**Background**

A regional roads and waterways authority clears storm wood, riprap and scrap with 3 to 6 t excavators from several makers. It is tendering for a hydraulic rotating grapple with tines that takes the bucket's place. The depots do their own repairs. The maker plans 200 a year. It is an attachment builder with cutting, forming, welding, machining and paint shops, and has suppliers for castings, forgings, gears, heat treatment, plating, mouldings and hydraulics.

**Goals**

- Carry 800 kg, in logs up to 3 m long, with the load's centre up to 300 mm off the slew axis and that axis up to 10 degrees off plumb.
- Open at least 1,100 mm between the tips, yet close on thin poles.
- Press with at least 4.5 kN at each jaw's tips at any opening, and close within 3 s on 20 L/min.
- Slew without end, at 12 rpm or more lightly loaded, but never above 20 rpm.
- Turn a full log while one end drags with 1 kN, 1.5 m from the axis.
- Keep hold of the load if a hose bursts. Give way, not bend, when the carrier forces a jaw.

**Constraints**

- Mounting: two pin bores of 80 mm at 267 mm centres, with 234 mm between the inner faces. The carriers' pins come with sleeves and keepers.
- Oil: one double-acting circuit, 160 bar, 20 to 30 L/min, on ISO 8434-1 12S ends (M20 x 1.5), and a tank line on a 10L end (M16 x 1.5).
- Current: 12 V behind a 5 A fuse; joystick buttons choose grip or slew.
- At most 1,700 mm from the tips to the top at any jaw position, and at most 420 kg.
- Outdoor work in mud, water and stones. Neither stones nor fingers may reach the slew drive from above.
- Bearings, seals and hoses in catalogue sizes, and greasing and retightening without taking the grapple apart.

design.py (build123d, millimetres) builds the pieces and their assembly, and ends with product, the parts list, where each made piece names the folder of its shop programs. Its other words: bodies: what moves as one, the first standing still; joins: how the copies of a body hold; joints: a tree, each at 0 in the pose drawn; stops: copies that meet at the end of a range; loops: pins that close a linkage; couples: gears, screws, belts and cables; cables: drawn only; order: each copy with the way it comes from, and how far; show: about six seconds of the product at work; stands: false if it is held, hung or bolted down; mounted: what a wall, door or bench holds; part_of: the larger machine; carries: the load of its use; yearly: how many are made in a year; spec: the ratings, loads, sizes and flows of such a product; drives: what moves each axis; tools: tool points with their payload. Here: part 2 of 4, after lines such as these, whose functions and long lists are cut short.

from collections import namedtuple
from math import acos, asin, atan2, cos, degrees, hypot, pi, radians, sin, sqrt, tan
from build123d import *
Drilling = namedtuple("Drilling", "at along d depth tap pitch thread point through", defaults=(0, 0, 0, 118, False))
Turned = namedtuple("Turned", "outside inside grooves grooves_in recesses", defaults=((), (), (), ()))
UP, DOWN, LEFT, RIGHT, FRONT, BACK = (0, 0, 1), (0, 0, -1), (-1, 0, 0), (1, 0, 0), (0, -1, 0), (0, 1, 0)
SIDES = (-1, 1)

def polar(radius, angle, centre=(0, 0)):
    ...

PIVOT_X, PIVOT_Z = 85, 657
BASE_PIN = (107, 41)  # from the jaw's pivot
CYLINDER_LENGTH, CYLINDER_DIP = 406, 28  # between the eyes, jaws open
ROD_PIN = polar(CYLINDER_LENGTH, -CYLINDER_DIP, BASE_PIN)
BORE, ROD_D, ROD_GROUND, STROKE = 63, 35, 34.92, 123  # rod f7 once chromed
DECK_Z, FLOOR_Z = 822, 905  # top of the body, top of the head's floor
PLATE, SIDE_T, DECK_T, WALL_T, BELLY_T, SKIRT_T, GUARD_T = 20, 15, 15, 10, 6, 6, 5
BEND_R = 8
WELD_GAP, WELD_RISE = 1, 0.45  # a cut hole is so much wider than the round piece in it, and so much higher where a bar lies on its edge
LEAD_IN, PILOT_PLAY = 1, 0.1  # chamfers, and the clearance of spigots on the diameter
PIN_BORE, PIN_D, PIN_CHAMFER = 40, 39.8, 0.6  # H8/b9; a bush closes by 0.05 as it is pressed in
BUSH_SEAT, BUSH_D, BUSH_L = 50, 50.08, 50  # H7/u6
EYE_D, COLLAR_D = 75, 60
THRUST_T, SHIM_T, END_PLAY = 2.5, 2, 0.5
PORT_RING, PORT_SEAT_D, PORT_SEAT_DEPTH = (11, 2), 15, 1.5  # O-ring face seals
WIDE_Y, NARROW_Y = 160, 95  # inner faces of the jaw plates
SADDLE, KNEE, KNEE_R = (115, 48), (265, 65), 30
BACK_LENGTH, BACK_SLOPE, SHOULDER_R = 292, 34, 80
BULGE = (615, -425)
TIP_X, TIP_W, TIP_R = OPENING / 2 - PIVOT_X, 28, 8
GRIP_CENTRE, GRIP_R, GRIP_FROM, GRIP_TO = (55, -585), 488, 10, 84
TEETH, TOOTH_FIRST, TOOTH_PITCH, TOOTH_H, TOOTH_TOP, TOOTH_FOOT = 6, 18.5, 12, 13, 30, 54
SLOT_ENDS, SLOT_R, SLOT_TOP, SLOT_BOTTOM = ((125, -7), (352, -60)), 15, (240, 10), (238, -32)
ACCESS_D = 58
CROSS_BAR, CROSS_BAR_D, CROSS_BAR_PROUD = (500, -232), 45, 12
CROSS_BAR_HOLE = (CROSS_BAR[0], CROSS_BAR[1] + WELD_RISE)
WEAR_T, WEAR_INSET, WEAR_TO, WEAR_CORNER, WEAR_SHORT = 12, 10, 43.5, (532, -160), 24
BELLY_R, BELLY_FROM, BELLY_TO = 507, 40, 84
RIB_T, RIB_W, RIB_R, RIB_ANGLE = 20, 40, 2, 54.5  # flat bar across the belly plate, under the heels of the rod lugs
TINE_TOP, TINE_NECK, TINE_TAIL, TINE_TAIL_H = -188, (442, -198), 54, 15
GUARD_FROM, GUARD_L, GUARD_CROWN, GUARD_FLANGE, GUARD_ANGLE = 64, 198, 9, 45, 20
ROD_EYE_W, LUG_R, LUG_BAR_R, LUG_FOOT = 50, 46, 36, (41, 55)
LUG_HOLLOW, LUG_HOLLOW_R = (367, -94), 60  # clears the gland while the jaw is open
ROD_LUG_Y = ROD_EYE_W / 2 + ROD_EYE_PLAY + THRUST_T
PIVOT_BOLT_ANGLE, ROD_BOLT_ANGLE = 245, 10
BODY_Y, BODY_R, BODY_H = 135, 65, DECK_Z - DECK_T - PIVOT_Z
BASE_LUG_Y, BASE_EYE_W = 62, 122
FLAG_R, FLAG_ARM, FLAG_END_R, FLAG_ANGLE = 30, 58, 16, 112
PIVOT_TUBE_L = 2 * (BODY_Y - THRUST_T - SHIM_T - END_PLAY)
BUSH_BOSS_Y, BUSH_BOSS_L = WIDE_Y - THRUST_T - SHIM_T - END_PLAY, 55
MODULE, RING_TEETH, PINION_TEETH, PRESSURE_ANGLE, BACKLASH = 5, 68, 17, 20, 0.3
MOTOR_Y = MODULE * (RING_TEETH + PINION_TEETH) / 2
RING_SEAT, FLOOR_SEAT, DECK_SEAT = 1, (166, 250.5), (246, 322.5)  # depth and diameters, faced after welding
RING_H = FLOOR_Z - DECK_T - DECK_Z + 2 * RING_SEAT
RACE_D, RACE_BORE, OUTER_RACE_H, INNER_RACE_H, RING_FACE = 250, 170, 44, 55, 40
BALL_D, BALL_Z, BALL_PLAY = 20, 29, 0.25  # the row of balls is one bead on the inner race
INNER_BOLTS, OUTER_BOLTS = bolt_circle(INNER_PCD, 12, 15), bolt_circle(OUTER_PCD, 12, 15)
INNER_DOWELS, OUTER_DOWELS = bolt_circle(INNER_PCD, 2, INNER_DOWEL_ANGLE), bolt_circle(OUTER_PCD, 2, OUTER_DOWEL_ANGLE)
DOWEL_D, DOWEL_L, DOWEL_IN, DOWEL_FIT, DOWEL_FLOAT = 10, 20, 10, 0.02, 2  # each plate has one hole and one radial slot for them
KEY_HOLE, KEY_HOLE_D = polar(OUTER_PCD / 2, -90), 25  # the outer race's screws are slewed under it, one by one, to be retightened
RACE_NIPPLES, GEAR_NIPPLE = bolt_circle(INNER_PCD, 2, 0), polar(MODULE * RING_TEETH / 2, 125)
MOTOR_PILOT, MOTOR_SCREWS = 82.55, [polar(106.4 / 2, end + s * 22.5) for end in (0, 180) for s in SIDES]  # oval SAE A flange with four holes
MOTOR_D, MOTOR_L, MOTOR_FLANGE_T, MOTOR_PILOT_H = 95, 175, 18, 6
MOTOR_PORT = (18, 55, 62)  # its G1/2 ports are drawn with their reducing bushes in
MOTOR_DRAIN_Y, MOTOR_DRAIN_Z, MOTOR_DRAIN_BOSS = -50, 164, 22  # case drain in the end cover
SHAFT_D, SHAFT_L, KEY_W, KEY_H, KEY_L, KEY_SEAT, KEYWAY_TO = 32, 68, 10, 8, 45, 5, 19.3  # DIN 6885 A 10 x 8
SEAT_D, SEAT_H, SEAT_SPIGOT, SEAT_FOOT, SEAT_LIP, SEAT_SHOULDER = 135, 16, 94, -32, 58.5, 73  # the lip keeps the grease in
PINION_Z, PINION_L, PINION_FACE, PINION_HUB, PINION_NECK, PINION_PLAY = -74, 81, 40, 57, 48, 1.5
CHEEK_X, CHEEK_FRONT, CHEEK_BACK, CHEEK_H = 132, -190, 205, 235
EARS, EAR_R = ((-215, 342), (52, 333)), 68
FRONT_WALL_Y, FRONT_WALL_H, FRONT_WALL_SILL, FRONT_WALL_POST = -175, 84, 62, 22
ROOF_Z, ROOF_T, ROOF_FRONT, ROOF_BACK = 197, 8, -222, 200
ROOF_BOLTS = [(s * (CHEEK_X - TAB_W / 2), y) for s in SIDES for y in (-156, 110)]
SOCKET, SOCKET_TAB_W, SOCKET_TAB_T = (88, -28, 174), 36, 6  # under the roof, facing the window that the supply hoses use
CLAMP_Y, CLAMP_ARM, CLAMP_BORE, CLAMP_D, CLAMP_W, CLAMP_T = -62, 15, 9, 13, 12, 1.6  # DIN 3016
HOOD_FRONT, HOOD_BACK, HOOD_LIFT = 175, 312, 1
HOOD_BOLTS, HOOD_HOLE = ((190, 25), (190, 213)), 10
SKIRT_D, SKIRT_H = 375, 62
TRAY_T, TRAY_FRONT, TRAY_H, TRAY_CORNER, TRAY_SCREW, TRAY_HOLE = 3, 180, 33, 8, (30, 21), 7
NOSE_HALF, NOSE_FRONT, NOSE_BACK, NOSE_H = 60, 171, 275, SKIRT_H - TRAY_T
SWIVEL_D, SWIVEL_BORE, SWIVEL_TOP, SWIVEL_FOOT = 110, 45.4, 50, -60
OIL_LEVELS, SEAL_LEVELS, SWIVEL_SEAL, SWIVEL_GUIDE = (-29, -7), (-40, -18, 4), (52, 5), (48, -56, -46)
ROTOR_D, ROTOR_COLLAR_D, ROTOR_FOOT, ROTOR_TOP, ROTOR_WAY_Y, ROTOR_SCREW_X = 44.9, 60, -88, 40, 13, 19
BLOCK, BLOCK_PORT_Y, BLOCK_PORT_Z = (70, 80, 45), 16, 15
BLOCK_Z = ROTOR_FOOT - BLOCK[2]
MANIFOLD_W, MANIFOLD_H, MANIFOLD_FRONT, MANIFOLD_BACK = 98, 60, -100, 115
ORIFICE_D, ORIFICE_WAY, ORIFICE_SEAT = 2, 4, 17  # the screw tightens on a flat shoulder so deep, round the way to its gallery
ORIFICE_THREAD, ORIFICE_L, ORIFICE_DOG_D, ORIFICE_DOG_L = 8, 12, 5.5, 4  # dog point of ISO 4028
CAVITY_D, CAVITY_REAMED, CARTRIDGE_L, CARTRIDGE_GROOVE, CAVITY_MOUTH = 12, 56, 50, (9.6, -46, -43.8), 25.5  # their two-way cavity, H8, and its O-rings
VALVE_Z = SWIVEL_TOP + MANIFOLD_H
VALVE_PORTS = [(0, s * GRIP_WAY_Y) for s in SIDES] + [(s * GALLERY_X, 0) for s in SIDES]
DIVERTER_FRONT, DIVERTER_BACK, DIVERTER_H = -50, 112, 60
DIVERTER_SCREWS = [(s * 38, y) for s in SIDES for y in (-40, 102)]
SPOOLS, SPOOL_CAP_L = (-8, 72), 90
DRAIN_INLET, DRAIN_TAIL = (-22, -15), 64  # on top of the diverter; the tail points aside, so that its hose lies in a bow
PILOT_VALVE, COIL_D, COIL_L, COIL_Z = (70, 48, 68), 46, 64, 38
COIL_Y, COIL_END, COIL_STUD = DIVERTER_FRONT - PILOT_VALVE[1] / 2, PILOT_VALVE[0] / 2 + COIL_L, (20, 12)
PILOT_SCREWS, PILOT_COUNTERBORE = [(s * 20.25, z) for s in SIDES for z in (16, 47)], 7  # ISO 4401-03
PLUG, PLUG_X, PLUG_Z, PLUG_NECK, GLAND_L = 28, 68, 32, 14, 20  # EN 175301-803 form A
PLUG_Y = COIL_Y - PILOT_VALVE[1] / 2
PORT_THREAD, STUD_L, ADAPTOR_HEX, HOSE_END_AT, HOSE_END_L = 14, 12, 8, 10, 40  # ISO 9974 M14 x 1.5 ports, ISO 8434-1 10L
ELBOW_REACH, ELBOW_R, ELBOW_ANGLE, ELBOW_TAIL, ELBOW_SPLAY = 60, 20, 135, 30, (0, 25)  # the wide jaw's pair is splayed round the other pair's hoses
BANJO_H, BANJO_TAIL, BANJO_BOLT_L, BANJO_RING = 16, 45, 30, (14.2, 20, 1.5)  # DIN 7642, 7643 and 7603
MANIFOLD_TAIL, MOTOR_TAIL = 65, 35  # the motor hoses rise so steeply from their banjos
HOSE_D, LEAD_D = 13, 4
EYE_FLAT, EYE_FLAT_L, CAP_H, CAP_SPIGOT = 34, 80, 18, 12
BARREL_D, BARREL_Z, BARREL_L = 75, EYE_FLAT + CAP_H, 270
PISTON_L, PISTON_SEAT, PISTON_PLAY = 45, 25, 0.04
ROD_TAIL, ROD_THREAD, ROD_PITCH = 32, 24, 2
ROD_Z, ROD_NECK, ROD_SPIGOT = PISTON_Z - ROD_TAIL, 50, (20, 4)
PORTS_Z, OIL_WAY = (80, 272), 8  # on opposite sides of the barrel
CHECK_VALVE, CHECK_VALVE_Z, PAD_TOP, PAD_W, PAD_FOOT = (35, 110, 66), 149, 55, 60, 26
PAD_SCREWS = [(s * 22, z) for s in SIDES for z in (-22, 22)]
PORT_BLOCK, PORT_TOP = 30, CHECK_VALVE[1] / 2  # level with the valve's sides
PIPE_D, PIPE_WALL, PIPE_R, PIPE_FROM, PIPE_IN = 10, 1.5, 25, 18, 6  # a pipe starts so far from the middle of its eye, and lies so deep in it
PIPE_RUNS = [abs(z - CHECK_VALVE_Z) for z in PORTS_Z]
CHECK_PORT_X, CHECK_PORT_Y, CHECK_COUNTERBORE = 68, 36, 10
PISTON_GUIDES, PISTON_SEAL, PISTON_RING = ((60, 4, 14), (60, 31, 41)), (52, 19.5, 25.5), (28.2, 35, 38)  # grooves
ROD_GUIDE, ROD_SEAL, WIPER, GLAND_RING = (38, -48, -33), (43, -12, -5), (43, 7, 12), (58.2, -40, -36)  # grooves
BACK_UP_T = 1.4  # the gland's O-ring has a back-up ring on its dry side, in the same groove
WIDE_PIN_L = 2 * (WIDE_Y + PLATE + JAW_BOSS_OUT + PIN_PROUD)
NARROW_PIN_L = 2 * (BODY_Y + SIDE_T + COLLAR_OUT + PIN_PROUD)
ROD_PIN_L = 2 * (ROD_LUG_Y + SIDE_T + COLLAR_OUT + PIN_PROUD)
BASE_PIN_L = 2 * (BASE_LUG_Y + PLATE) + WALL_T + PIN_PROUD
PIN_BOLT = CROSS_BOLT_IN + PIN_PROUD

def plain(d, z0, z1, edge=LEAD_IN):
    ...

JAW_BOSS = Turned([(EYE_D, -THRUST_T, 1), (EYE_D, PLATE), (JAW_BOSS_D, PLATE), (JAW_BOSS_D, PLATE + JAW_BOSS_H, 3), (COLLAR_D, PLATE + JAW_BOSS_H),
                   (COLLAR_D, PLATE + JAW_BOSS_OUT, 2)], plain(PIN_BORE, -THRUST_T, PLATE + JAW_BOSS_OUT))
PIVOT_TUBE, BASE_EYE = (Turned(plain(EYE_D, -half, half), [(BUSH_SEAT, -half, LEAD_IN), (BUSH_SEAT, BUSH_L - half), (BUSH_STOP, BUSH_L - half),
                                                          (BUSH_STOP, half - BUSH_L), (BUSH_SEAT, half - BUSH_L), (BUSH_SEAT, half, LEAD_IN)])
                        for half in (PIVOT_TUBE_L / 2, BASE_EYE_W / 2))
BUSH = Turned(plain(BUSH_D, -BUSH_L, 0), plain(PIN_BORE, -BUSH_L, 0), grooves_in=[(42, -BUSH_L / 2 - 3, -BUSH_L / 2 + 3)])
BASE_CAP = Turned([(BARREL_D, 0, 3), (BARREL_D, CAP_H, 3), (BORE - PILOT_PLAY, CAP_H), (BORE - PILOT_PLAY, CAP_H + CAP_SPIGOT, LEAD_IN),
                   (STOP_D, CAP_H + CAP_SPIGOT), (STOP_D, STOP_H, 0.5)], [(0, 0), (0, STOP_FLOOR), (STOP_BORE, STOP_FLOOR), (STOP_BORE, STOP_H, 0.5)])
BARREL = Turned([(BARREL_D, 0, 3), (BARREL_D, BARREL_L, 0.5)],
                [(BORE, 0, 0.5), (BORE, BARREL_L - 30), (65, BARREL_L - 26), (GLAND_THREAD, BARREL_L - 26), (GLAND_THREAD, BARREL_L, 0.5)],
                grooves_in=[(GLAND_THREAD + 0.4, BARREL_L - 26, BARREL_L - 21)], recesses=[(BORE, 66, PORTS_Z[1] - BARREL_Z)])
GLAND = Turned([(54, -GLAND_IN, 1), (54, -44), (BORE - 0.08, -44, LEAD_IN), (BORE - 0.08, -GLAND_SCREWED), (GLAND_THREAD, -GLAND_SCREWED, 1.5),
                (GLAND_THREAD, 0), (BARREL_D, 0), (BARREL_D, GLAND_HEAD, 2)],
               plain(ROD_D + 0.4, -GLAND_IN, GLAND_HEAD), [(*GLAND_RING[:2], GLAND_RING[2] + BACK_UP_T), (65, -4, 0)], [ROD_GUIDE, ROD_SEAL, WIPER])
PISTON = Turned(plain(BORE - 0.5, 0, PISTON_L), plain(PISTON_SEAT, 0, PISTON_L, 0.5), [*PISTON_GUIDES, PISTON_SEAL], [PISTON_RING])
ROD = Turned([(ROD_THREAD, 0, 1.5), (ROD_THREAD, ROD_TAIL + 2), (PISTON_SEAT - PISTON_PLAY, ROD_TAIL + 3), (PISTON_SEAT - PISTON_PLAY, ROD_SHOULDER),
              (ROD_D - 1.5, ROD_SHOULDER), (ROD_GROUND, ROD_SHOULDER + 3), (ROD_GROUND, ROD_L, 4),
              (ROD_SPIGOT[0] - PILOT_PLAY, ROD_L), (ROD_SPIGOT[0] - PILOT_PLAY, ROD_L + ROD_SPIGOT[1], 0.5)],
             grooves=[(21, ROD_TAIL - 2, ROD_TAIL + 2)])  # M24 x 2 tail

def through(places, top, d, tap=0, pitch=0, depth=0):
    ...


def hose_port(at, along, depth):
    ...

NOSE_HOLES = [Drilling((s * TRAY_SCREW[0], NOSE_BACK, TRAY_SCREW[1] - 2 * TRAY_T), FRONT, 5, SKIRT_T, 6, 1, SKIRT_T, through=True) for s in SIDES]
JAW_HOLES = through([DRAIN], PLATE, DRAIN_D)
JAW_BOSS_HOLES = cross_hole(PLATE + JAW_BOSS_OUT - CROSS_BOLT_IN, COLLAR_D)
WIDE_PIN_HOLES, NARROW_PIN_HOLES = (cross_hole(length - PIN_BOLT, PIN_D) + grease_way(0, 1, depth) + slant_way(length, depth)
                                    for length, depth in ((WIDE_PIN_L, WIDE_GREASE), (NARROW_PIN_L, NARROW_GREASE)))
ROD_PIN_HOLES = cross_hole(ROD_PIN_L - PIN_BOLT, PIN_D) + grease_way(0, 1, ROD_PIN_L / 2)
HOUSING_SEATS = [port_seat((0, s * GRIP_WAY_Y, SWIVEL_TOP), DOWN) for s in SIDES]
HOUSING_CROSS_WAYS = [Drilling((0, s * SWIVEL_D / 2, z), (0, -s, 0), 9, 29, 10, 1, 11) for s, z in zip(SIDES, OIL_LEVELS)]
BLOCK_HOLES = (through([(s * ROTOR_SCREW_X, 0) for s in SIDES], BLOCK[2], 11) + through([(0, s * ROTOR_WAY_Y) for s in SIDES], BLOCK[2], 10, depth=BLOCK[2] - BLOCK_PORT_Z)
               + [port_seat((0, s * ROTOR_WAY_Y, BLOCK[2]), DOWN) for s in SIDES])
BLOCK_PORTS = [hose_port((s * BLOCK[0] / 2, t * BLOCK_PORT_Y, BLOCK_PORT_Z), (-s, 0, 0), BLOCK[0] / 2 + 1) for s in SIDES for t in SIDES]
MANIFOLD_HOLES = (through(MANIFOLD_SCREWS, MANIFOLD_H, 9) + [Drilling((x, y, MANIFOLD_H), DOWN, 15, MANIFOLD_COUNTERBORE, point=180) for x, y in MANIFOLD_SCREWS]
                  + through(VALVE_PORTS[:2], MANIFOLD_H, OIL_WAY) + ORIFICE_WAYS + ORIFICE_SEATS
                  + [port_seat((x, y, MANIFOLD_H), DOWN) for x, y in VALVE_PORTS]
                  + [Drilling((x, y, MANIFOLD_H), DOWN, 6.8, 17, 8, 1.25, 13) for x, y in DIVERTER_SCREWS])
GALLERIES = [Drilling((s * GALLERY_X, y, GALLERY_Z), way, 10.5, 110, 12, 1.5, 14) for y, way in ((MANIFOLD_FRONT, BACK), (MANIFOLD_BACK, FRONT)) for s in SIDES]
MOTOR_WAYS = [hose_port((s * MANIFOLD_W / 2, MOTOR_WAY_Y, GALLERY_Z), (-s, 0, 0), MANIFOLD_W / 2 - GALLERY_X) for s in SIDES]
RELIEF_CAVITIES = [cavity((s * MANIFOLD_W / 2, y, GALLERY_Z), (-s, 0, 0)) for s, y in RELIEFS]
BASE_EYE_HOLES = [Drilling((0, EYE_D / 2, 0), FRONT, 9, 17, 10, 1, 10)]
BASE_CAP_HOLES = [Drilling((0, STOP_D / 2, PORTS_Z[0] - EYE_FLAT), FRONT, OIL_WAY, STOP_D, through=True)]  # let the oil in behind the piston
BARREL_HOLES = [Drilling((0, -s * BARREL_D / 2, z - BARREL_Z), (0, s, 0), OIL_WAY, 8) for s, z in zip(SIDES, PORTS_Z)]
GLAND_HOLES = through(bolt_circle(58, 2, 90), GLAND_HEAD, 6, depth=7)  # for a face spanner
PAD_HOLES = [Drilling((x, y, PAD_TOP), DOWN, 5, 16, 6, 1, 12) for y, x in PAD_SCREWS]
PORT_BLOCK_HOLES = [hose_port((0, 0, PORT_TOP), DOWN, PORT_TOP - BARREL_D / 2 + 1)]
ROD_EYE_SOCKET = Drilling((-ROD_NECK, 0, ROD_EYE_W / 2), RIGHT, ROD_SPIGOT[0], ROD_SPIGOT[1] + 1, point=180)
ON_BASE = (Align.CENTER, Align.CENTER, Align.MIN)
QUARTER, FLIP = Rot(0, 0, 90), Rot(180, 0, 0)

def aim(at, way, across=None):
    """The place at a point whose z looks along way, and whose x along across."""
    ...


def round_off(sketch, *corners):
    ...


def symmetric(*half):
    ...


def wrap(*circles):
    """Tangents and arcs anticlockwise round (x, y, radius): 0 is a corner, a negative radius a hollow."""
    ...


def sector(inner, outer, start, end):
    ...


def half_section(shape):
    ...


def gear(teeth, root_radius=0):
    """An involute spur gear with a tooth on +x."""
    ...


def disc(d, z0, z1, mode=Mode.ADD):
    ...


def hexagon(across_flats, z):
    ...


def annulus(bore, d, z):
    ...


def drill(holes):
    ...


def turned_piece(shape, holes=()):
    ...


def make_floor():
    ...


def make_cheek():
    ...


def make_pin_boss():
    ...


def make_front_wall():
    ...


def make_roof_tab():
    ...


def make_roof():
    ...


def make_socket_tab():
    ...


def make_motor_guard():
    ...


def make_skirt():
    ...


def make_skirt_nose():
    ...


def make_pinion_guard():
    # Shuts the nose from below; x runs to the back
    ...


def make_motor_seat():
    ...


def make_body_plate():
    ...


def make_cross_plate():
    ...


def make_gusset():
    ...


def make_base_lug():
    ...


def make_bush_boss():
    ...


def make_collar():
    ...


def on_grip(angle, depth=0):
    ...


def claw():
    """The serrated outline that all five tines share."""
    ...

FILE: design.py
def jaw_plate_profile():
    near, far = SLOT_ENDS
    with BuildSketch() as sketch:
        add(claw())
        with BuildLine():
            ThreePointArc(polar(SLOT_R, 105, near), SLOT_TOP, polar(SLOT_R, 45, far))
            CenterArc(far, SLOT_R, 45, -162)
            ThreePointArc(polar(SLOT_R, -117, far), SLOT_BOTTOM, polar(SLOT_R, 272, near))
            CenterArc(near, SLOT_R, 105, 167)
        make_face(mode=Mode.SUBTRACT)
        with Locations((0, WELD_RISE)):
            Circle((EYE_D + WELD_GAP) / 2, mode=Mode.SUBTRACT)
        with Locations(ROD_PIN):
            Circle(ACCESS_D / 2, mode=Mode.SUBTRACT)
    return sketch.sketch


def make_jaw_plate():
    with BuildPart() as plate:
        extrude(jaw_plate_profile(), PLATE)
        drill(JAW_HOLES)
    return plate.part


def rib_notch():
    with BuildSketch() as sketch:
        with Locations(GRIP_CENTRE), PolarLocations(BELLY_R + BELLY_T, 1, RIB_ANGLE):
            RectangleRounded(2 * RIB_T, RIB_W, RIB_R)
    return sketch.sketch


def make_middle_tine():
    seat = BELLY_R + BELLY_T - GRIP_R
    with BuildPart() as tine:
        with BuildSketch() as sketch:
            add(claw())
            with BuildLine():
                CenterArc(GRIP_CENTRE, GRIP_R + seat, BELLY_FROM, TINE_TAIL - BELLY_FROM)
                Polyline(on_grip(TINE_TAIL, seat), on_grip(TINE_TAIL, seat + TINE_TAIL_H), TINE_NECK, (BULGE[0] + 10, TINE_TOP + 5), (BULGE[0] + 10, -PIVOT_Z - 10),
                         (TINE_NECK[0], -PIVOT_Z - 10), on_grip(BELLY_FROM, -2 * TOOTH_H), on_grip(BELLY_FROM, seat))
            make_face(mode=Mode.INTERSECT)
            round_off(sketch, (TIP_X, TINE_TOP, 40))
            add(rib_notch(), mode=Mode.SUBTRACT)
        extrude(amount=PLATE)
    return tine.part


def make_wear_plate():
    foot = WEAR_SHORT - PIVOT_Z
    tip_out, tip_in = (TIP_X + 14, foot), (TIP_X - 6, foot)
    with BuildPart() as plate:
        with BuildSketch() as sketch:
            with BuildLine():
                ThreePointArc(WEAR_CORNER, (BULGE[0] - WEAR_INSET, BULGE[1]), tip_out)
                Polyline(tip_out, tip_in, on_grip(GRIP_FROM, WEAR_INSET))
                CenterArc(GRIP_CENTRE, GRIP_R + WEAR_INSET, GRIP_FROM, WEAR_TO - GRIP_FROM)
                Line(on_grip(WEAR_TO, WEAR_INSET), WEAR_CORNER)
            make_face()
            round_off(sketch, (*WEAR_CORNER, 20), (*on_grip(WEAR_TO, WEAR_INSET), 12), (*tip_out, 6), (*tip_in, 6))
            with Locations(CROSS_BAR_HOLE):
                Circle((CROSS_BAR_D + WELD_GAP) / 2, mode=Mode.SUBTRACT)
        extrude(amount=WEAR_T)
    return plate.part


def make_belly_plate(half):
    with BuildPart() as plate:
        extrude(sector(BELLY_R, BELLY_R + BELLY_T, BELLY_FROM, BELLY_TO), half, both=True)
    return plate.part


def make_belly_rib(half):
    with BuildPart() as rib:
        with BuildSketch():
            RectangleRounded(RIB_T, RIB_W, RIB_R)
        extrude(amount=half, both=True)
    return rib.part


def make_cylinder_guard(half):
    """Its crown lies on y = 0, and its flanges slope down to the jaw plates."""
    crease, edge = half - GUARD_FLANGE, (half, -GUARD_FLANGE * tan(radians(GUARD_ANGLE)))
    with BuildPart() as guard:
        extrude(symmetric((crease - GUARD_T * tan(radians(GUARD_ANGLE / 2)), -GUARD_T, BEND_R), polar(GUARD_T, -90 - GUARD_ANGLE, edge), edge,
                          (crease, 0, BEND_R + GUARD_T)), GUARD_L)
    return guard.part


def cross_bar_length(half):
    return 2 * (half + PLATE + WEAR_T + CROSS_BAR_PROUD)


def make_cross_bar(half):
    with BuildPart() as bar:
        Cylinder(CROSS_BAR_D / 2, cross_bar_length(half))
    return bar.part


def rod_lug_profile():
    seat = BELLY_R + BELLY_T
    with BuildSketch() as sketch:
        add(wrap((*polar(seat, LUG_FOOT[1], GRIP_CENTRE), 0), (*polar(seat, LUG_FOOT[0], GRIP_CENTRE), 0), (*CROSS_BAR, LUG_BAR_R), (*ROD_PIN, LUG_R),
                 (*LUG_HOLLOW, -LUG_HOLLOW_R)))
        for centre, d in ((GRIP_CENTRE, 2 * seat), (CROSS_BAR_HOLE, CROSS_BAR_D + WELD_GAP), (ROD_PIN, COLLAR_D + WELD_GAP)):
            with Locations(centre):
                Circle(d / 2, mode=Mode.SUBTRACT)
        add(rib_notch(), mode=Mode.SUBTRACT)
    return sketch.sketch


def make_rod_lug():
    with BuildPart() as lug:
        extrude(rod_lug_profile(), SIDE_T)
    return lug.part


def make_jaw_boss():
    return turned_piece(JAW_BOSS, JAW_BOSS_HOLES)


def make_pivot_tube():
    return turned_piece(PIVOT_TUBE)


# ---------------------------------------------------------------- pins and bushes
def pin_shape(length):
    return Turned(plain(PIN_D, 0, length, PIN_CHAMFER))


def make_pin(length, holes=()):
    return turned_piece(pin_shape(length), holes)


def make_pin_flag():
    with BuildPart() as flag:
        with BuildSketch():
            add(wrap((0, 0, FLAG_R), (FLAG_ARM, 0, FLAG_END_R)))
            Circle((PIN_BORE + 0.2) / 2, mode=Mode.SUBTRACT)
            with Locations((FLAG_ARM, 0)):
                Circle(5.5, mode=Mode.SUBTRACT)
        extrude(amount=WALL_T)
    return flag.part


def make_bush():
    return turned_piece(BUSH)


def make_thrust_shim():
    return make_ring(PIN_BORE + 0.5, EYE_D, SHIM_T)


# ---------------------------------------------------------------- cylinder
def make_base_eye():
    with BuildPart() as eye:
        revolve(half_section(BASE_EYE), Axis.Z)
        with Locations((EYE_FLAT, 0, 0)):  # seat of the cap
            Box(EYE_D, EYE_D, EYE_FLAT_L, align=(Align.MIN, Align.CENTER, Align.CENTER), mode=Mode.SUBTRACT)
        drill(BASE_EYE_HOLES)
    return eye.part


def make_base_cap():
    return turned_piece(BASE_CAP, BASE_CAP_HOLES)


def make_barrel():
    return turned_piece(BARREL, BARREL_HOLES)


def saddle_block(length, width, top, holes):
    """A block that sits on the barrel, whose axis is x."""
    with BuildPart() as block:
        with Locations((0, 0, PAD_FOOT)):
            Box(length, width, top - PAD_FOOT, align=ON_BASE)
        Cylinder(BARREL_D / 2, length, rotation=(0, 90, 0), mode=Mode.SUBTRACT)
        drill(holes)
    return block.part


def make_valve_pad():
    return saddle_block(CHECK_VALVE[2], PAD_W, PAD_TOP, PAD_HOLES)


def make_port_block():
    return saddle_block(PORT_BLOCK, PORT_BLOCK, PORT_TOP, PORT_BLOCK_HOLES)


def make_pipe(run):
    """From the valve's port, at the origin, down to the barrel's axis and along it."""
    with BuildPart() as pipe:
        with BuildLine():
            FilletPolyline((PIPE_FROM, 0), (CHECK_PORT_X, 0), (CHECK_PORT_X, run - PIPE_FROM), radius=PIPE_R)
        with BuildSketch(Plane.YZ.offset(PIPE_FROM)):
            Circle(PIPE_D / 2)
            Circle(PIPE_D / 2 - PIPE_WALL, mode=Mode.SUBTRACT)
        sweep()
    return pipe.part


def make_gland():
    return turned_piece(GLAND, GLAND_HOLES)


def make_piston():
    return turned_piece(PISTON)


def make_piston_rod():
    return turned_piece(ROD)


def rod_eye_profile(neck=ROD_NECK):
    with BuildSketch() as sketch:
        Circle(EYE_D / 2)
        Rectangle(neck, ROD_EYE_W, align=(Align.MAX, Align.CENTER))
        round_off(sketch, *[(-sqrt(EYE_D ** 2 - ROD_EYE_W ** 2) / 2, s * ROD_EYE_W / 2, 15) for s in SIDES])
        Circle(BUSH_SEAT / 2, mode=Mode.SUBTRACT)
    return sketch.sketch


def make_rod_eye():
    with BuildPart() as eye:
        extrude(rod_eye_profile(), ROD_EYE_W)
        chamfer(eye.edges().filter_by(GeomType.CIRCLE).filter_by(lambda edge: abs(edge.radius - BUSH_SEAT / 2) < 0.01), LEAD_IN)
        drill([ROD_EYE_SOCKET])
    return eye.part


# ---------------------------------------------------------------- bought units
RACE_HOLES = [Drilling((x, y, INNER_RACE_H), DOWN, 16, INNER_RACE_H, 16, 2, INNER_RACE_H, 180) for x, y in INNER_BOLTS]
MOTOR_PORTS = [hose_port((s * MOTOR_PORT[0], *MOTOR_PORT[1:]), FRONT, 18) for s in SIDES]
MOTOR_DRAINS = [hose_port((0, MOTOR_DRAIN_Y, MOTOR_DRAIN_Z), BACK, 18)]
SHAFT_HOLES = [Drilling((0, 0, -SHAFT_L), UP, 6.8, 22, 8, 1.25, 18)]
SUPPLY_PORTS = [Drilling((MANIFOLD_W / 2, y, DIVERTER_H / 2), LEFT, 16.5, 18, 18, 1.5, 15) for y in SPOOLS]
TANK_PORTS = [hose_port((MANIFOLD_W / 2, sum(SPOOLS) / 2, DIVERTER_H / 2), LEFT, 18)]
DRAIN_PORTS = [hose_port((*DRAIN_INLET, DIVERTER_H), DOWN, 18)]
PILOT_HOLES = [Drilling((x, DIVERTER_FRONT, z), BACK, 4.2, 14, 5, 0.8, 11) for x, z in PILOT_SCREWS]
CHECK_PORTS = [hose_port((CHECK_PORT_X, s * CHECK_PORT_Y, -CHECK_VALVE[2] / 2), UP, 18) for s in SIDES]
PIPE_PORTS = [hose_port((CHECK_PORT_X, s * PORT_TOP, 0), (0, -s, 0), 18) for s in SIDES]
COIL_HOLES = [Drilling((s * PLUG_X, PLUG_Y, PLUG_Z), BACK, 2.5, 10, 3, 0.5, 9) for s in SIDES]

ELBOW_END = Pos(ELBOW_R, 0, ELBOW_REACH) * Rot(0, ELBOW_ANGLE, 0) * Pos(-ELBOW_R, 0, 0)


def make_outer_race():
    with BuildPart() as race:
        extrude(Plane.XY.offset(OUTER_RACE_H - RING_FACE) * gear(RING_TEETH), RING_FACE)
        disc(322, 0, OUTER_RACE_H - RING_FACE)
        disc(RACE_D + 0.2, 0, OUTER_RACE_H, Mode.SUBTRACT)
        with Locations((0, 0, BALL_Z)):
            Torus(RACE_D / 2, BALL_D / 2 + BALL_PLAY, mode=Mode.SUBTRACT)
        with Locations(*OUTER_BOLTS):
            disc(13.5, 0, OUTER_RACE_H, Mode.SUBTRACT)
        with Locations(*OUTER_DOWELS):
            disc(DOWEL_D - DOWEL_FIT, 0, DOWEL_IN, Mode.SUBTRACT)
    return race.part


def make_inner_race():
    with BuildPart() as race:
        revolve(half_section(Turned(plain(RACE_D, 0, INNER_RACE_H), plain(RACE_BORE, 0, INNER_RACE_H))), Axis.Z)
        with Locations((0, 0, BALL_Z + INNER_RACE_H - RING_H)):
            Torus(RACE_D / 2, BALL_D / 2)
        drill(RACE_HOLES + through(RACE_NIPPLES, INNER_RACE_H, 6, depth=35))
        with Locations(*INNER_DOWELS):
            disc(DOWEL_D - DOWEL_FIT, INNER_RACE_H - DOWEL_IN, INNER_RACE_H, Mode.SUBTRACT)
    return race.part


def make_slew_motor():
    with BuildPart() as motor:
        revolve(half_section(Turned([(MOTOR_PILOT - 0.05, -MOTOR_PILOT_H, 0.5), (MOTOR_PILOT - 0.05, 0), (78, 0), (78, 30), (MOTOR_D, 40), (MOTOR_D, MOTOR_L - 7, 3)],
                                    grooves=[(MOTOR_D - 3, z, z + 2) for z in (102, 148)])), Axis.Z)
        with Locations((0, MOTOR_PORT[1] / 2, MOTOR_PORT[2])):
            Box(66, MOTOR_PORT[1], 40)
        with Locations(*MOTOR_SCREWS):
            disc(21, MOTOR_FLANGE_T, MOTOR_L, Mode.SUBTRACT)
        with BuildSketch():
            ears = [(*screw, 13) for screw in MOTOR_SCREWS]
            add(wrap(*ears[:2], (0, 0, MOTOR_D / 2), *ears[2:], (0, 0, MOTOR_D / 2)))
            with Locations(*MOTOR_SCREWS):
                Circle(13.5 / 2, mode=Mode.SUBTRACT)
        extrude(amount=MOTOR_FLANGE_T)
        with BuildSketch(Plane.XY.offset(MOTOR_L - 7)):  # screws of the end cover
            with PolarLocations(33, 7):
                RegularPolygon(7.5, 6)
        extrude(amount=7)
        with Locations(aim(MOTOR_DRAINS[0].at, BACK)):
            disc(MOTOR_DRAIN_BOSS, 0, 24)
        disc(35.1, -MOTOR_PILOT_H, 20, Mode.SUBTRACT)
        disc(45.1, 20, 40, Mode.SUBTRACT)
        drill(MOTOR_PORTS + MOTOR_DRAINS)
    return motor.part


def key_outline():
    with BuildSketch(Plane.YZ.offset(SHAFT_D / 2 - KEY_SEAT)) as sketch:
        with Locations((0, 6 + KEY_L / 2 - SHAFT_L)):
            SlotOverall(KEY_L, KEY_W, rotation=90)
    return sketch.sketch


def make_motor_shaft():
    shoulder = PINION_Z + PINION_L + PINION_PLAY - SEAT_H
    with BuildPart() as shaft:
        revolve(half_section(Turned([(SHAFT_D - 0.03, -SHAFT_L, LEAD_IN), (SHAFT_D - 0.03, shoulder), (35, shoulder), (35, 20), (45, 20), (45, 39.8)])), Axis.Z)
        extrude(key_outline(), KEY_H, mode=Mode.SUBTRACT)
        drill(SHAFT_HOLES)
    return shaft.part


def make_key():
    with BuildPart() as key:
        extrude(key_outline(), KEY_H)
    return key.part


def make_diverter_valve():
    with BuildPart() as valve:
        with Locations((0, (DIVERTER_FRONT + DIVERTER_BACK) / 2)):
            Box(MANIFOLD_W, DIVERTER_BACK - DIVERTER_FRONT, DIVERTER_H, align=ON_BASE)
        for y in SPOOLS:  # spring caps
            face = aim((-MANIFOLD_W / 2, y, DIVERTER_H / 2), LEFT, BACK)
            extrude(face * hexagon(55, 0), 45)
            with Locations(face):
                disc(50, 45, SPOOL_CAP_L)
        fillet(valve.edges().group_by(Axis.X)[0], 6)
        drill(through(DIVERTER_SCREWS, DIVERTER_H, 9) + SUPPLY_PORTS + TANK_PORTS + DRAIN_PORTS + PILOT_HOLES
              + [Drilling((x, y, 0), UP, OIL_WAY, 15) for x, y in VALVE_PORTS])
    return valve.part

def make_pilot_valve():
    with BuildPart() as valve:
        with Locations((0, COIL_Y)):
            Box(*PILOT_VALVE, align=ON_BASE)
        chamfer(valve.edges().filter_by(Axis.X).group_by(Axis.Z)[-1], 6)
        for s in SIDES:  # coils, each with the base of its plug
            with Locations(aim((s * PILOT_VALVE[0] / 2, COIL_Y, COIL_Z), (s, 0, 0))):
                disc(COIL_D, 0, COIL_L)
                disc(COIL_STUD[0], COIL_L, COIL_L + COIL_STUD[1])
            with Locations((s * PLUG_X, PLUG_Y, PLUG_Z)):
                Box(PLUG, 20, PLUG, align=(Align.CENTER, Align.MIN, Align.CENTER))
        drill(COIL_HOLES + [Drilling((x, PLUG_Y, z), BACK, d, depth, point=180) for x, z in PILOT_SCREWS for d, depth in ((5.5, PILOT_VALVE[1]), (9.5, PILOT_COUNTERBORE))])
    return valve.part


def make_coil_nut():
    with BuildPart() as nut:
        revolve(half_section(Turned([(42, 0), (42, 22, 4)])), Axis.Z)
        with PolarLocations(22, 12):
            disc(5, 4, 22, Mode.SUBTRACT)
        disc(COIL_STUD[0], 0, COIL_STUD[1] + 4, Mode.SUBTRACT)
    return nut.part


def make_coil_plug():
    with BuildPart() as plug:
        Box(PLUG, PLUG, PLUG, align=ON_BASE)
        fillet(plug.edges().filter_by(Axis.Z), 3)
        with Locations(aim((PLUG / 2, 0, PLUG / 2), RIGHT)):
            disc(18, 0, PLUG_NECK)
        disc(3.4, 0, PLUG, Mode.SUBTRACT)
    return plug.part


def make_plug_gland():
    return turned_piece(Turned([(22, 0, 1), (22, GLAND_L, 4)], [(LEAD_D, 0), (LEAD_D, GLAND_L)]))


def make_socket():
    with BuildPart() as socket:
        disc(16, -12, 0)
        extrude(hexagon(20, 0), 5)
        disc(12, 5, 18)
        disc(9, 8, 18, Mode.SUBTRACT)
        with PolarLocations(2.5, 4):
            disc(1, 8, 16)
    return socket.part


def make_relief_cartridge():
    with BuildPart() as cartridge:
        revolve(half_section(Turned([(CAVITY_D - 0.05, -CARTRIDGE_L, 0.5), (CAVITY_D - 0.05, -32), (15, -32), (15, -13), (20, -13), (20, 0), (34, 0), (34, 44, 3),
                                     (22, 44), (22, 70, 3)], grooves=[CARTRIDGE_GROOVE])), Axis.Z)
        extrude(hexagon(36, 0), 16)
        extrude(hexagon(27, 44), 10)
    return cartridge.part


def make_check_valve():
    with BuildPart() as valve:
        with Locations((PAD_TOP, 0, 0)):
            Box(*CHECK_VALVE, align=(Align.MIN, Align.CENTER, Align.CENTER))
        chamfer(valve.edges().group_by(Axis.X)[-1], 1.5)
        top, front = PAD_TOP + CHECK_VALVE[0], CHECK_VALVE[2] / 2
        for s in SIDES:  # adjusters of the two reliefs
            extrude(Pos(CHECK_PORT_X, s * CHECK_PORT_Y) * QUARTER * hexagon(17, front), 10)
            with Locations((CHECK_PORT_X, s * CHECK_PORT_Y)):
                disc(13, front, front + 28)
        drill(CHECK_PORTS + PIPE_PORTS + [Drilling((top, y, z), LEFT, d, depth, point=180) for y, z in PAD_SCREWS for d, depth in ((6.6, CHECK_VALVE[0]), (11, CHECK_COUNTERBORE))])
    return valve.part


def make_stud_adaptor(stud, union, across_flats, bore):
    with BuildPart() as adaptor:
        disc(stud, -STUD_L, 0)
        extrude(hexagon(across_flats, 0), ADAPTOR_HEX)
        disc(union, ADAPTOR_HEX, ADAPTOR_HEX + 11)
        disc(bore, -STUD_L, ADAPTOR_HEX + 11, Mode.SUBTRACT)
    return adaptor.part


def make_hose_end():
    with BuildPart() as end:
        extrude(hexagon(19, 0), 15)
        revolve(half_section(Turned([(12, 15), (12, 18), (18, 18, 1), (18, HOSE_END_L, 1)])), Axis.Z)
        disc(16, 0, ADAPTOR_HEX + 11 - HOSE_END_AT, Mode.SUBTRACT)
        disc(7, 0, HOSE_END_L, Mode.SUBTRACT)
    return end.part


def make_hose_elbow():
    """Bent toward +x."""
    with BuildPart() as elbow:
        with BuildLine(Plane.XZ) as path:
            stem = Line((0, 15), (0, ELBOW_REACH))
            JernArc(stem @ 1, stem % 1, ELBOW_R, -ELBOW_ANGLE)
        sweep(annulus(7, 10, 15), path.line)
        extrude(hexagon(19, 0), 15)
        disc(16, 0, ADAPTOR_HEX + 11 - HOSE_END_AT, Mode.SUBTRACT)
        disc(7, 0, 15, Mode.SUBTRACT)
        with Locations(ELBOW_END):
            add(make_ring(7, 10, ELBOW_TAIL))
            with Locations((0, 0, ELBOW_TAIL - 22)):
                add(make_ring(7, 17, 22))
    return elbow.part


def banjo_ring(tail, bores):
    """Its tail lies along x; each length of the tail and of its bores is (diameter, from, to)."""
    with BuildPart() as eye:
        disc(24, 0, BANJO_H)
        with Locations(aim((0, 0, BANJO_H / 2), RIGHT)):
            for length in tail:
                disc(*length)
            for length in bores:
                disc(*length, Mode.SUBTRACT)
        disc(PORT_THREAD + 0.2, 0, BANJO_H, Mode.SUBTRACT)
        disc(17, 4, BANJO_H - 4, Mode.SUBTRACT)
    return eye.part


def make_banjo_eye():
    return banjo_ring([(12, 0, 22), (17, 22, BANJO_TAIL)], [(7, 0, BANJO_TAIL)])


def make_pipe_eye():
    end = PIPE_FROM + PIPE_IN
    return banjo_ring([(14, 0, end)], [(7, 0, end), (PIPE_D + 0.1, PIPE_FROM, end)])


def make_banjo_bolt():
    with BuildPart() as bolt:
        extrude(hexagon(19, 0), 6)
        revolve(half_section(Turned([(PORT_THREAD, -BANJO_BOLT_L), (PORT_THREAD, 0)], grooves=[(12, 2 - BANJO_H, -5)])), Axis.Z)
        drill([Drilling((0, 0, -BANJO_BOLT_L), UP, 7, 24), Drilling((PORT_THREAD / 2, 0, -BANJO_RING[2] - BANJO_H / 2), LEFT, 6, PORT_THREAD)])
    return bolt.part


def make_access_cap():
    """Drawn a little over its hole, which it grips."""
    return turned_piece(Turned([(KEY_HOLE_D + 0.4, -10, 1), (KEY_HOLE_D + 0.4, 0), (KEY_HOLE_D + 7, 0), (KEY_HOLE_D + 7, 3, 1.5)]))


def make_grease_nipple():
    """DIN 71412 A, M10 x 1."""
    with BuildPart() as nipple:
        revolve(half_section(Turned([(10, -5.5, 0.5), (10, 0), (7, 0), (7, 4), (4.5, 6), (4.5, 7.5), (6.5, 9), (6.5, 10), (4, 12)])), Axis.Z)
        extrude(hexagon(11, 0), 4)
    return nipple.part


# ---------------------------------------------------------------- standard parts
CAP_HEADS = {3: (5.5, 2.5), 5: (8.5, 4), 6: (10, 5), 8: (13, 6), 10: (16, 8), 12: (18, 10)}  # ISO 4762: head, key
HEX_HEADS = {8: (13, 5.3), 10: (16, 6.4), 16: (24, 10)}  # ISO 4017: across flats, height
LOCKNUTS = {10: (16, 8.4, 11.4), 24: (36, 21.5, 28.7)}  # ISO 10511: across flats, hexagon, height
WASHERS = {8: (8.4, 16, 1.6), 10: (10.5, 20, 2), 16: (17, 30, 3)}  # ISO 7089
WEDGE_WASHERS, WEDGE_T = {6: (6.5, 13.5), 8: (8.7, 13.5), 10: (10.7, 16.6), 12: (13, 19.5)}, 2.5  # DIN 25201; the M6 is the wide kind, for painted sheet


def make_ring(bore, d, height):
    with BuildPart() as ring:
        disc(d, 0, height)
        disc(bore, 0, height, Mode.SUBTRACT)
    return ring.part


def make_cap_screw(d, length):
    head, key = CAP_HEADS[d]
    with BuildPart() as screw:
        revolve(half_section(Turned([(d, -length, d / 20), (d, 0), (head, 0), (head, d, d / 10)])), Axis.Z)
        extrude(hexagon(key, d), -0.55 * d, mode=Mode.SUBTRACT)
    return screw.part


def hexagon_blank(across_flats, height):
    extrude(hexagon(across_flats, 0), height)
    revolve(half_section(Turned(plain(1.2 * across_flats, 0, height, 0.11 * across_flats))), Axis.Z, mode=Mode.INTERSECT)


def make_hex_bolt(d, length):
    with BuildPart() as bolt:
        hexagon_blank(*HEX_HEADS[d])
        revolve(half_section(Turned([(d, -length, 0.6), (d, 0)])), Axis.Z)
    return bolt.part


def make_locknut(d):
    across_flats, body, height = LOCKNUTS[d]
    with BuildPart() as nut:
        hexagon_blank(across_flats, body)
        revolve(half_section(Turned([(0.94 * across_flats, body), (0.8 * across_flats, height)])), Axis.Z)
        disc(d, 0, height, Mode.SUBTRACT)
    return nut.part


def make_cable_clamp():
    with BuildPart() as clamp:
        with BuildSketch():
            SlotCenterPoint((-CLAMP_ARM / 2, 0), (0, 0), CLAMP_W - 1)
            Circle(5.3 / 2, mode=Mode.SUBTRACT)
        extrude(amount=-CLAMP_T)
        with Locations(aim((-CLAMP_ARM, 0, -CLAMP_D / 2), BACK)):
            Cylinder(CLAMP_D / 2 - 0.1, CLAMP_W)
            Cylinder(CLAMP_BORE / 2, CLAMP_W, mode=Mode.SUBTRACT)
    return clamp.part


def make_screw_plug(d, length):
    """DIN 906: it tightens in its thread, whose 1:16 taper is drawn plain"""
    with BuildPart() as plug:
        revolve(half_section(Turned(plain(d, 0, length, 0.5))), Axis.Z)
        extrude(hexagon(d / 2, 0), length / 2, mode=Mode.SUBTRACT)
    return plug.part


def make_orifice_screw():
    """A drilled set screw, from its socket to its dog point."""
    body = ORIFICE_L - ORIFICE_DOG_L
    with BuildPart() as screw:
        revolve(half_section(Turned([*plain(ORIFICE_THREAD, 0, body, 0.5), (ORIFICE_DOG_D, body), (ORIFICE_DOG_D, ORIFICE_L)],
                                    [(ORIFICE_D, 0), (ORIFICE_D, ORIFICE_L)])), Axis.Z)
        extrude(hexagon(ORIFICE_THREAD / 2, 0), body / 2, mode=Mode.SUBTRACT)
    return screw.part


def make_dowel():
    return turned_piece(Turned(plain(DOWEL_D, 0, DOWEL_L)))


def make_bearing_ring(size, outer):
    """The outer ring has the balls and the seals, which lie below its faces."""
    bore, d, width = size
    land, rim = (bore + share * (d - bore) for share in (0.32, 0.75))
    if not outer:
        return make_ring(bore, land, width)
    return turned_piece(Turned([(d, 0), (d, width)], [(rim, 0), (rim, 0.4), (land + 0.6, 0.4), (land + 0.6, width - 0.4), (rim, width - 0.4), (rim, width)]))


def make_roller_ring(size, raceway, outer):
    """The outer ring has the ribs, and the rollers and their cage, which lie below its faces."""
    bore, d, width = size
    if not outer:
        return make_ring(bore, raceway, width)
    rib = (raceway + d) / 2 + 1
    return turned_piece(Turned([(d, 0), (d, width)], [(rib, 0), (rib, 2), (raceway + 0.06, 2), (raceway + 0.06, width - 2), (rib, width - 2), (rib, width)]))


def make_circlip(bore, d, thickness):
    with BuildPart() as clip:
        extrude(sector(bore / 2, d / 2, 15, 345), thickness)
    return clip.part


def make_o_ring(bore, cord):
    with BuildPart() as ring:
        Torus((bore + cord) / 2, cord / 2)
    return ring.part


def make_seal(groove_d, face_d, width):
    """A ring that sits on its groove's floor; its lip is drawn free, 15% of the gap into the face that it seals."""
    heel, lip = (face_d + share * (face_d - groove_d) for share in (-0.3, 0.15))
    with BuildPart() as seal:
        with BuildSketch(Plane.XZ):
            Polygon((groove_d / 2, 0.1 * width), (heel / 2, 0.1 * width), (lip / 2, 0.4 * width), (lip / 2, 0.6 * width), (heel / 2, 0.9 * width),
                    (groove_d / 2, 0.9 * width), align=None)
        revolve(axis=Axis.Z)
    return seal.part


def make_guide_ring(groove, face_d):
    """A split band."""
    d, z0, z1 = groove
    with BuildPart() as ring:
        extrude(sector(min(d, face_d) / 2, max(d, face_d) / 2, 2, 358), z1 - z0 - 0.2)
    return ring.part


def make_v_ring(d, section, height):
    """Drawn a little under its seat, which it grips; its lip runs on z = 0."""
    r = d / 2 - 0.08 * section
    with BuildPart() as ring:
        with BuildSketch(Plane.XZ):
            Polygon((r, height), (r, 0.35 * height), (r + 0.85 * section, 0), (r + section, 0), (r + 0.35 * section, 0.4 * height), (r + section, 0.45 * height),
                    (r + 0.6 * section, height), align=None)
        revolve(axis=Axis.Z)
    return ring.part


# ---------------------------------------------------------------- places: the wide jaw's side comes first
HALVES = [Rot(0, 0, 180), Location()]
JAWS = [half * Pos(PIVOT_X, 0, PIVOT_Z) for half in HALVES]
WIDE, NARROW = JAWS
JAW_HALF = (WIDE_Y, NARROW_Y)
BASE_PINS = [jaw * Pos(BASE_PIN[0], 0, BASE_PIN[1]) for jaw in JAWS]
ROD_PINS = [jaw * Pos(ROD_PIN[0], 0, ROD_PIN[1]) for jaw in JAWS]
CYLINDERS = [pin * Rot(0, 90 + CYLINDER_DIP, 180) for pin in BASE_PINS]
BARRELS = [c * Rot(0, 0, turn) for c, turn in zip(CYLINDERS, (0, 180))]  # both have the cap's port toward +y, so that no hoses cross
BODY, DECK, HEAD = Pos(0, 0, PIVOT_Z), Pos(0, 0, DECK_Z), Pos(0, 0, FLOOR_Z)
RING, SEAT = DECK * Pos(0, 0, -RING_SEAT), HEAD * Pos(0, MOTOR_Y, 0)
MOTOR = SEAT * Pos(0, 0, SEAT_H)
MANIFOLD, VALVES, SWIVEL_BLOCK = HEAD * Pos(0, 0, SWIVEL_TOP), HEAD * Pos(0, 0, VALVE_Z), HEAD * Pos(0, 0, BLOCK_Z)


def lift(z):
    return Pos(0, 0, z)


def point(place, x=0, y=0, z=0):
    return (place * Pos(x, y, z)).position


def heading(place, x=0, y=0, z=1):
    return point(place, x, y, z) - place.position


def upright(y, thickness):
    """Stands a plate across y, with its middle there."""
    return Pos(0, y + thickness / 2, 0) * Rot(90, 0, 0)


def pair(inner, thickness):
    return [upright(s * (inner + thickness / 2), thickness) for s in SIDES]


def slant(angle):
    return cos(radians(angle)), 0, sin(radians(angle))


def outward(y, angle=0):
    """On both sides of a pin's middle, looking out along it."""
    return [aim((0, s * y, 0), (0, s, 0), slant(angle)) for s in SIDES]


def mouths(place, holes):
    """On each tapped hole, looking out of it."""
    return [place * aim(hole.at, hole.along) * FLIP for hole in holes if hole.tap]


def port_places(cylinder, barrel):
    """For the cap's port and then the rod's: the faces of valve and barrel that its pipe joins, looking out, with x along the pipe."""
    for s, z in zip(SIDES, PORTS_Z):
        out = heading(barrel, 0, -s, 0)
        yield aim(point(cylinder, CHECK_PORT_X, 0, CHECK_VALVE_Z) + out * PORT_TOP, out, heading(cylinder, *LEFT))
        yield aim(point(cylinder, z=z) + out * PORT_TOP, out, heading(cylinder, z=-s))


PINS = [(place * aim((0, -side * length / 2, 0), (0, side, 0), slant(angle)), length, holes) for place, side, length, angle, holes in (
    (WIDE, -1, WIDE_PIN_L, PIVOT_BOLT_ANGLE, WIDE_PIN_HOLES), (NARROW, -1, NARROW_PIN_L, PIVOT_BOLT_ANGLE, NARROW_PIN_HOLES),
    (ROD_PINS[0], -1, ROD_PIN_L, ROD_BOLT_ANGLE, ROD_PIN_HOLES), (ROD_PINS[1], 1, ROD_PIN_L, ROD_BOLT_ANGLE, ROD_PIN_HOLES))]
CROSS_BOLTS = [place * aim((COLLAR_D / 2, 0, length - PIN_BOLT), RIGHT, BACK) for place, length, holes in PINS]
FLAGS = [pin * aim((0, BASE_LUG_Y + PLATE, 0), BACK, slant(FLAG_ANGLE)) for pin in BASE_PINS]
BASE_EYES = [cylinder * aim((0, 0, 0), BACK, UP) for cylinder in CYLINDERS]
BUSHES = ([WIDE * end for end in outward(BUSH_BOSS_Y)] + [NARROW * end for end in outward(PIVOT_TUBE_L / 2)]
          + [pin * end for pin in BASE_PINS for end in outward(BASE_EYE_W / 2)] + [pin * outward(ROD_EYE_W / 2)[1] for pin in ROD_PINS])
NIPPLES = ([HEAD * Pos(x, y) for x, y in (*RACE_NIPPLES, GEAR_NIPPLE)] + [mouth for place, length, holes in PINS for mouth in mouths(place, holes)]
           + [mouth for eye in BASE_EYES for mouth in mouths(eye, BASE_EYE_HOLES)])
HOOD_SEATS = [HEAD * aim((s * (CHEEK_X + SIDE_T + GUARD_T), y, z), (s, 0, 0)) for s in SIDES for y, z in HOOD_BOLTS]
ROOF_SEATS = [HEAD * Pos(x, y, ROOF_Z + ROOF_T) for x, y in ROOF_BOLTS]
PLUGS = [VALVES * aim((s * PLUG_X, PLUG_Y, PLUG_Z), FRONT, (-s, 0, 0)) for s in SIDES]
PLUG_GLANDS = [plug * aim((PLUG / 2 + PLUG_NECK, 0, PLUG / 2), RIGHT) for plug in PLUGS]
ADAPTORS = (mouths(SWIVEL_BLOCK, BLOCK_PORTS) + [mouth for cylinder in CYLINDERS for mouth in mouths(cylinder * lift(CHECK_VALVE_Z), CHECK_PORTS)]
            + mouths(MOTOR, MOTOR_DRAINS))
ELBOWS = [SWIVEL_BLOCK * aim((s * (BLOCK[0] / 2 + HOSE_END_AT), t * BLOCK_PORT_Y, BLOCK_PORT_Z), (s, 0, 0), (0, *polar(1, t * splay - 90)))
          for s, splay in zip(SIDES, ELBOW_SPLAY) for t in SIDES]
HOSE_ENDS = [adaptor * lift(HOSE_END_AT) for adaptor in ADAPTORS[4:]]
BANJOS = [face * lift(BANJO_RING[2]) for face in (
    *[MANIFOLD * aim(way.at, (s, 0, 0), (0, *polar(1, MANIFOLD_TAIL))) for s, way in zip(SIDES, MOTOR_WAYS)],
    *[MOTOR * aim(port.at, BACK, slant(90 - s * (90 - MOTOR_TAIL))) for s, port in zip(SIDES, MOTOR_PORTS)],
    VALVES * aim(DRAIN_PORTS[0].at, UP, (*polar(1, DRAIN_TAIL), 0)))]
PIPE_FACES = [face for cylinder, barrel in zip(CYLINDERS, BARRELS) for face in port_places(cylinder, barrel)]
PIPE_EYES = [face * lift(BANJO_RING[2]) for face in PIPE_FACES]
PIPES = [aim(point(valve, z=BANJO_H / 2), heading(valve, *RIGHT).cross(heading(barrel, *LEFT)), heading(valve, *RIGHT))
         for valve, barrel in zip(PIPE_EYES[::2], PIPE_EYES[1::2])]
PORT_RINGS = [place * aim(hole.at, hole.along) * lift(PORT_SEAT_DEPTH / 2) for place, holes in ((HEAD, HOUSING_SEATS), (MANIFOLD, MANIFOLD_HOLES), (SWIVEL_BLOCK, BLOCK_HOLES))
              for hole in holes if hole.depth == PORT_SEAT_DEPTH]
PIN_BOSSES = [HEAD * aim((s * (CHEEK_X + SIDE_T), y, z), (s, 0, 0)) for s in SIDES for y, z in EARS]
COLLARS = [NARROW * end for end in outward(BODY_Y, PIVOT_BOLT_ANGLE)] + [pin * end for pin in ROD_PINS for end in outward(ROD_LUG_Y, ROD_BOLT_ANGLE)]
SWIVEL_PLUGS, GALLERY_PLUGS = mouths(HEAD, HOUSING_CROSS_WAYS), mouths(MANIFOLD, GALLERIES)
CARTRIDGES, NOSE = [mouth for steps in RELIEF_CAVITIES for mouth in mouths(MANIFOLD, steps)], HEAD * lift(-DECK_T - NOSE_H)
TRAY_SEATS = [mouth * lift(TRAY_T) for mouth in mouths(NOSE, NOSE_HOLES)]
CLAMP, SOCKET_SEAT = HEAD * Pos(CLAMP_ARM, CLAMP_Y, ROOF_Z), HEAD * aim(SOCKET, RIGHT, BACK)
ON_BELLY = upright(0, 0) * Pos(*polar(BELLY_R + BELLY_T + RIB_T / 2, RIB_ANGLE, GRIP_CENTRE)) * Rot(0, 0, RIB_ANGLE)
ON_BACK = Pos(KNEE[0], 0, KNEE[1]) * aim((0, 0, 0), slant(-BACK_SLOPE), BACK) * Pos(0, GUARD_CROWN, GUARD_FROM)

if __name__ == "__main__":
    cheek, pin_boss, roof_tab, body_plate, cross_plate = make_cheek(), make_pin_boss(), make_roof_tab(), make_body_plate(), make_cross_plate()
    base_lug, bush_boss, collar, jaw_plate, wear_plate = make_base_lug(), make_bush_boss(), make_collar(), make_jaw_plate(), make_wear_plate()
    rod_lug, jaw_boss, bush, thrust_shim, pin_flag = make_rod_lug(), make_jaw_boss(), make_bush(), make_thrust_shim(), make_pin_flag()
    rod_pin, base_pin = make_pin(ROD_PIN_L, ROD_PIN_HOLES), make_pin(BASE_PIN_L)
    base_eye, base_cap, barrel, valve_pad, port_block = make_base_eye(), make_base_cap(), make_barrel(), make_valve_pad(), make_port_block()
    short_pipe, long_pipe = (make_pipe(run) for run in PIPE_RUNS)
    gland, piston, piston_rod, rod_eye, check_valve = make_gland(), make_piston(), make_piston_rod(), make_rod_eye(), make_check_valve()
    piston_guide, rod_guide = make_guide_ring(PISTON_GUIDES[0], BORE - 0.06), make_guide_ring(ROD_GUIDE, ROD_D + 0.06)
    piston_seal, rod_seal, wiper = (make_seal(d, face, z1 - z0) for (d, z0, z1), face in ((PISTON_SEAL, BORE), (ROD_SEAL, ROD_D), (WIPER, ROD_D)))
    swivel_seal = make_seal(SWIVEL_SEAL[0], ROTOR_D, SWIVEL_SEAL[1])
    port_ring, gland_ring, piston_ring = make_o_ring(*PORT_RING), make_o_ring(58, 3), make_o_ring(PISTON_SEAT, 2)
    back_up_ring = make_ring(GLAND_RING[0], BORE, BACK_UP_T)
    cavity_ring, cartridge_ring, hose_elbow, pipe_eye = make_o_ring(9.5, 1.5), make_o_ring(20, 2), make_hose_elbow(), make_pipe_eye()
    coil_nut, coil_plug, plug_gland, cartridge = make_coil_nut(), make_coil_plug(), make_plug_gland(), make_relief_cartridge()
    adaptor, supply_stud = make_stud_adaptor(PORT_THREAD, 16, 19, 7), make_stud_adaptor(18, 20, 24, 8)
    hose_end, banjo_eye, banjo_bolt, nipple = make_hose_end(), make_banjo_eye(), make_banjo_bolt(), make_grease_nipple()
    swivel_plug, gallery_plug, dowel = make_screw_plug(10, 8), make_screw_plug(12, 10), make_dowel()
    inner_bolt, roof_bolt, guard_bolt, cross_bolt = make_hex_bolt(16, 65), make_hex_bolt(10, 20), make_hex_bolt(8, 20), make_hex_bolt(10, 75)
    flag_bolt, cross_nut, piston_nut = make_hex_bolt(10, 25), make_locknut(10), make_locknut(ROD_THREAD)
    outer_screw, motor_screw, swivel_screw, block_screw = make_cap_screw(12, 60), make_cap_screw(12, 35), make_cap_screw(10, 25), make_cap_screw(10, 60)
    manifold_screw, diverter_screw, valve_screw, plug_screw = make_cap_screw(8, 65), make_cap_screw(8, 70), make_cap_screw(6, 35), make_cap_screw(3, 35)
    guard_washer, roof_washer, ring_washer = (make_ring(*WASHERS[d]) for d in (8, 10, 16))
    nose_lock_washer, end_lock_washer, flag_washer, wedge_washer = (make_ring(*WEDGE_WASHERS[d], WEDGE_T) for d in (6, 8, 10, 12))
    pilot_screw, nose_screw = make_cap_screw(5, 50), make_cap_screw(6, 12)
    gusset, banjo_washer, orifice = make_gusset(), make_ring(*BANJO_RING), make_orifice_screw()
    wedge_seats = [RING * Pos(x, y, OUTER_RACE_H) for x, y in OUTER_BOLTS] + [MOTOR * Pos(x, y, MOTOR_FLANGE_T) for x, y in MOTOR_SCREWS]

    assembly = Compound(children=[
        HEAD * lift(-DECK_T) * make_floor(),  # Floor-1
        *[HEAD * QUARTER * side * cheek for side in reversed(pair(CHEEK_X, SIDE_T))],  # Cheek
        *[place * pin_boss for place in PIN_BOSSES],  # Pin boss
        HEAD * upright(FRONT_WALL_Y, WALL_T) * make_front_wall(),  # Front wall-1
        *[HEAD * aim((x, y, ROOF_Z - WALL_T), UP, (x, 0, 0)) * roof_tab for x, y in ROOF_BOLTS],  # Roof tab
        HEAD * lift(-DECK_T - SKIRT_H) * make_skirt(),  # Skirt-1
        NOSE * make_skirt_nose(),  # Skirt nose-1
        NOSE * Pos(0, TRAY_FRONT, -2 * TRAY_T) * QUARTER * make_pinion_guard(),  # Pinion guard-1
        *[place * nose_lock_washer for place in TRAY_SEATS],  # Nose lock washer
        *[place * lift(WEDGE_T) * nose_screw for place in TRAY_SEATS],  # Nose screw
        SEAT * make_motor_seat(),  # Motor seat-1
        HEAD * lift(ROOF_Z) * make_roof(),  # Roof-1
        SOCKET_SEAT * lift(-SOCKET_TAB_T) * make_socket_tab(),  # Socket tab-1
        HEAD * Pos(*KEY_HOLE) * make_access_cap(),  # Access cap-1
        *[place * roof_washer for place in ROOF_SEATS],  # Roof washer
        *[place * lift(WASHERS[10][2]) * roof_bolt for place in ROOF_SEATS],  # Roof bolt
        HEAD * lift(HOOD_LIFT) * make_motor_guard(),  # Motor guard-1
        *[place * guard_washer for place in HOOD_SEATS],  # Guard washer
        *[place * lift(WASHERS[8][2]) * guard_bolt for place in HOOD_SEATS],  # Guard bolt

        RING * make_outer_race(),  # Outer race-1
        RING * lift(RING_H - INNER_RACE_H) * make_inner_race(),  # Inner race-1
        RING * lift(OUTER_RACE_H) * make_v_ring(RACE_D, 6.5, 8),  # Race V-ring-1
        *[RING * Pos(x, y, DOWEL_IN - DOWEL_L) * dowel for x, y in OUTER_DOWELS],  # Dowel
        *[RING * Pos(x, y, RING_H - DOWEL_IN) * dowel for x, y in INNER_DOWELS],  # Dowel
        *[place * wedge_washer for place in wedge_seats],  # Wedge washer
        *[place * lift(WEDGE_T) * outer_screw for place in wedge_seats[:12]],  # Outer race screw
        *[HEAD * Pos(x, y) * ring_washer for x, y in INNER_BOLTS],  # Inner race washer
        *[HEAD * Pos(x, y, WASHERS[16][2]) * inner_bolt for x, y in INNER_BOLTS],  # Inner race bolt
        MOTOR * make_slew_motor(),  # Slew motor-1
        MOTOR * QUARTER * make_motor_shaft(),  # Motor shaft-1
        MOTOR * QUARTER * make_key(),  # Key-1
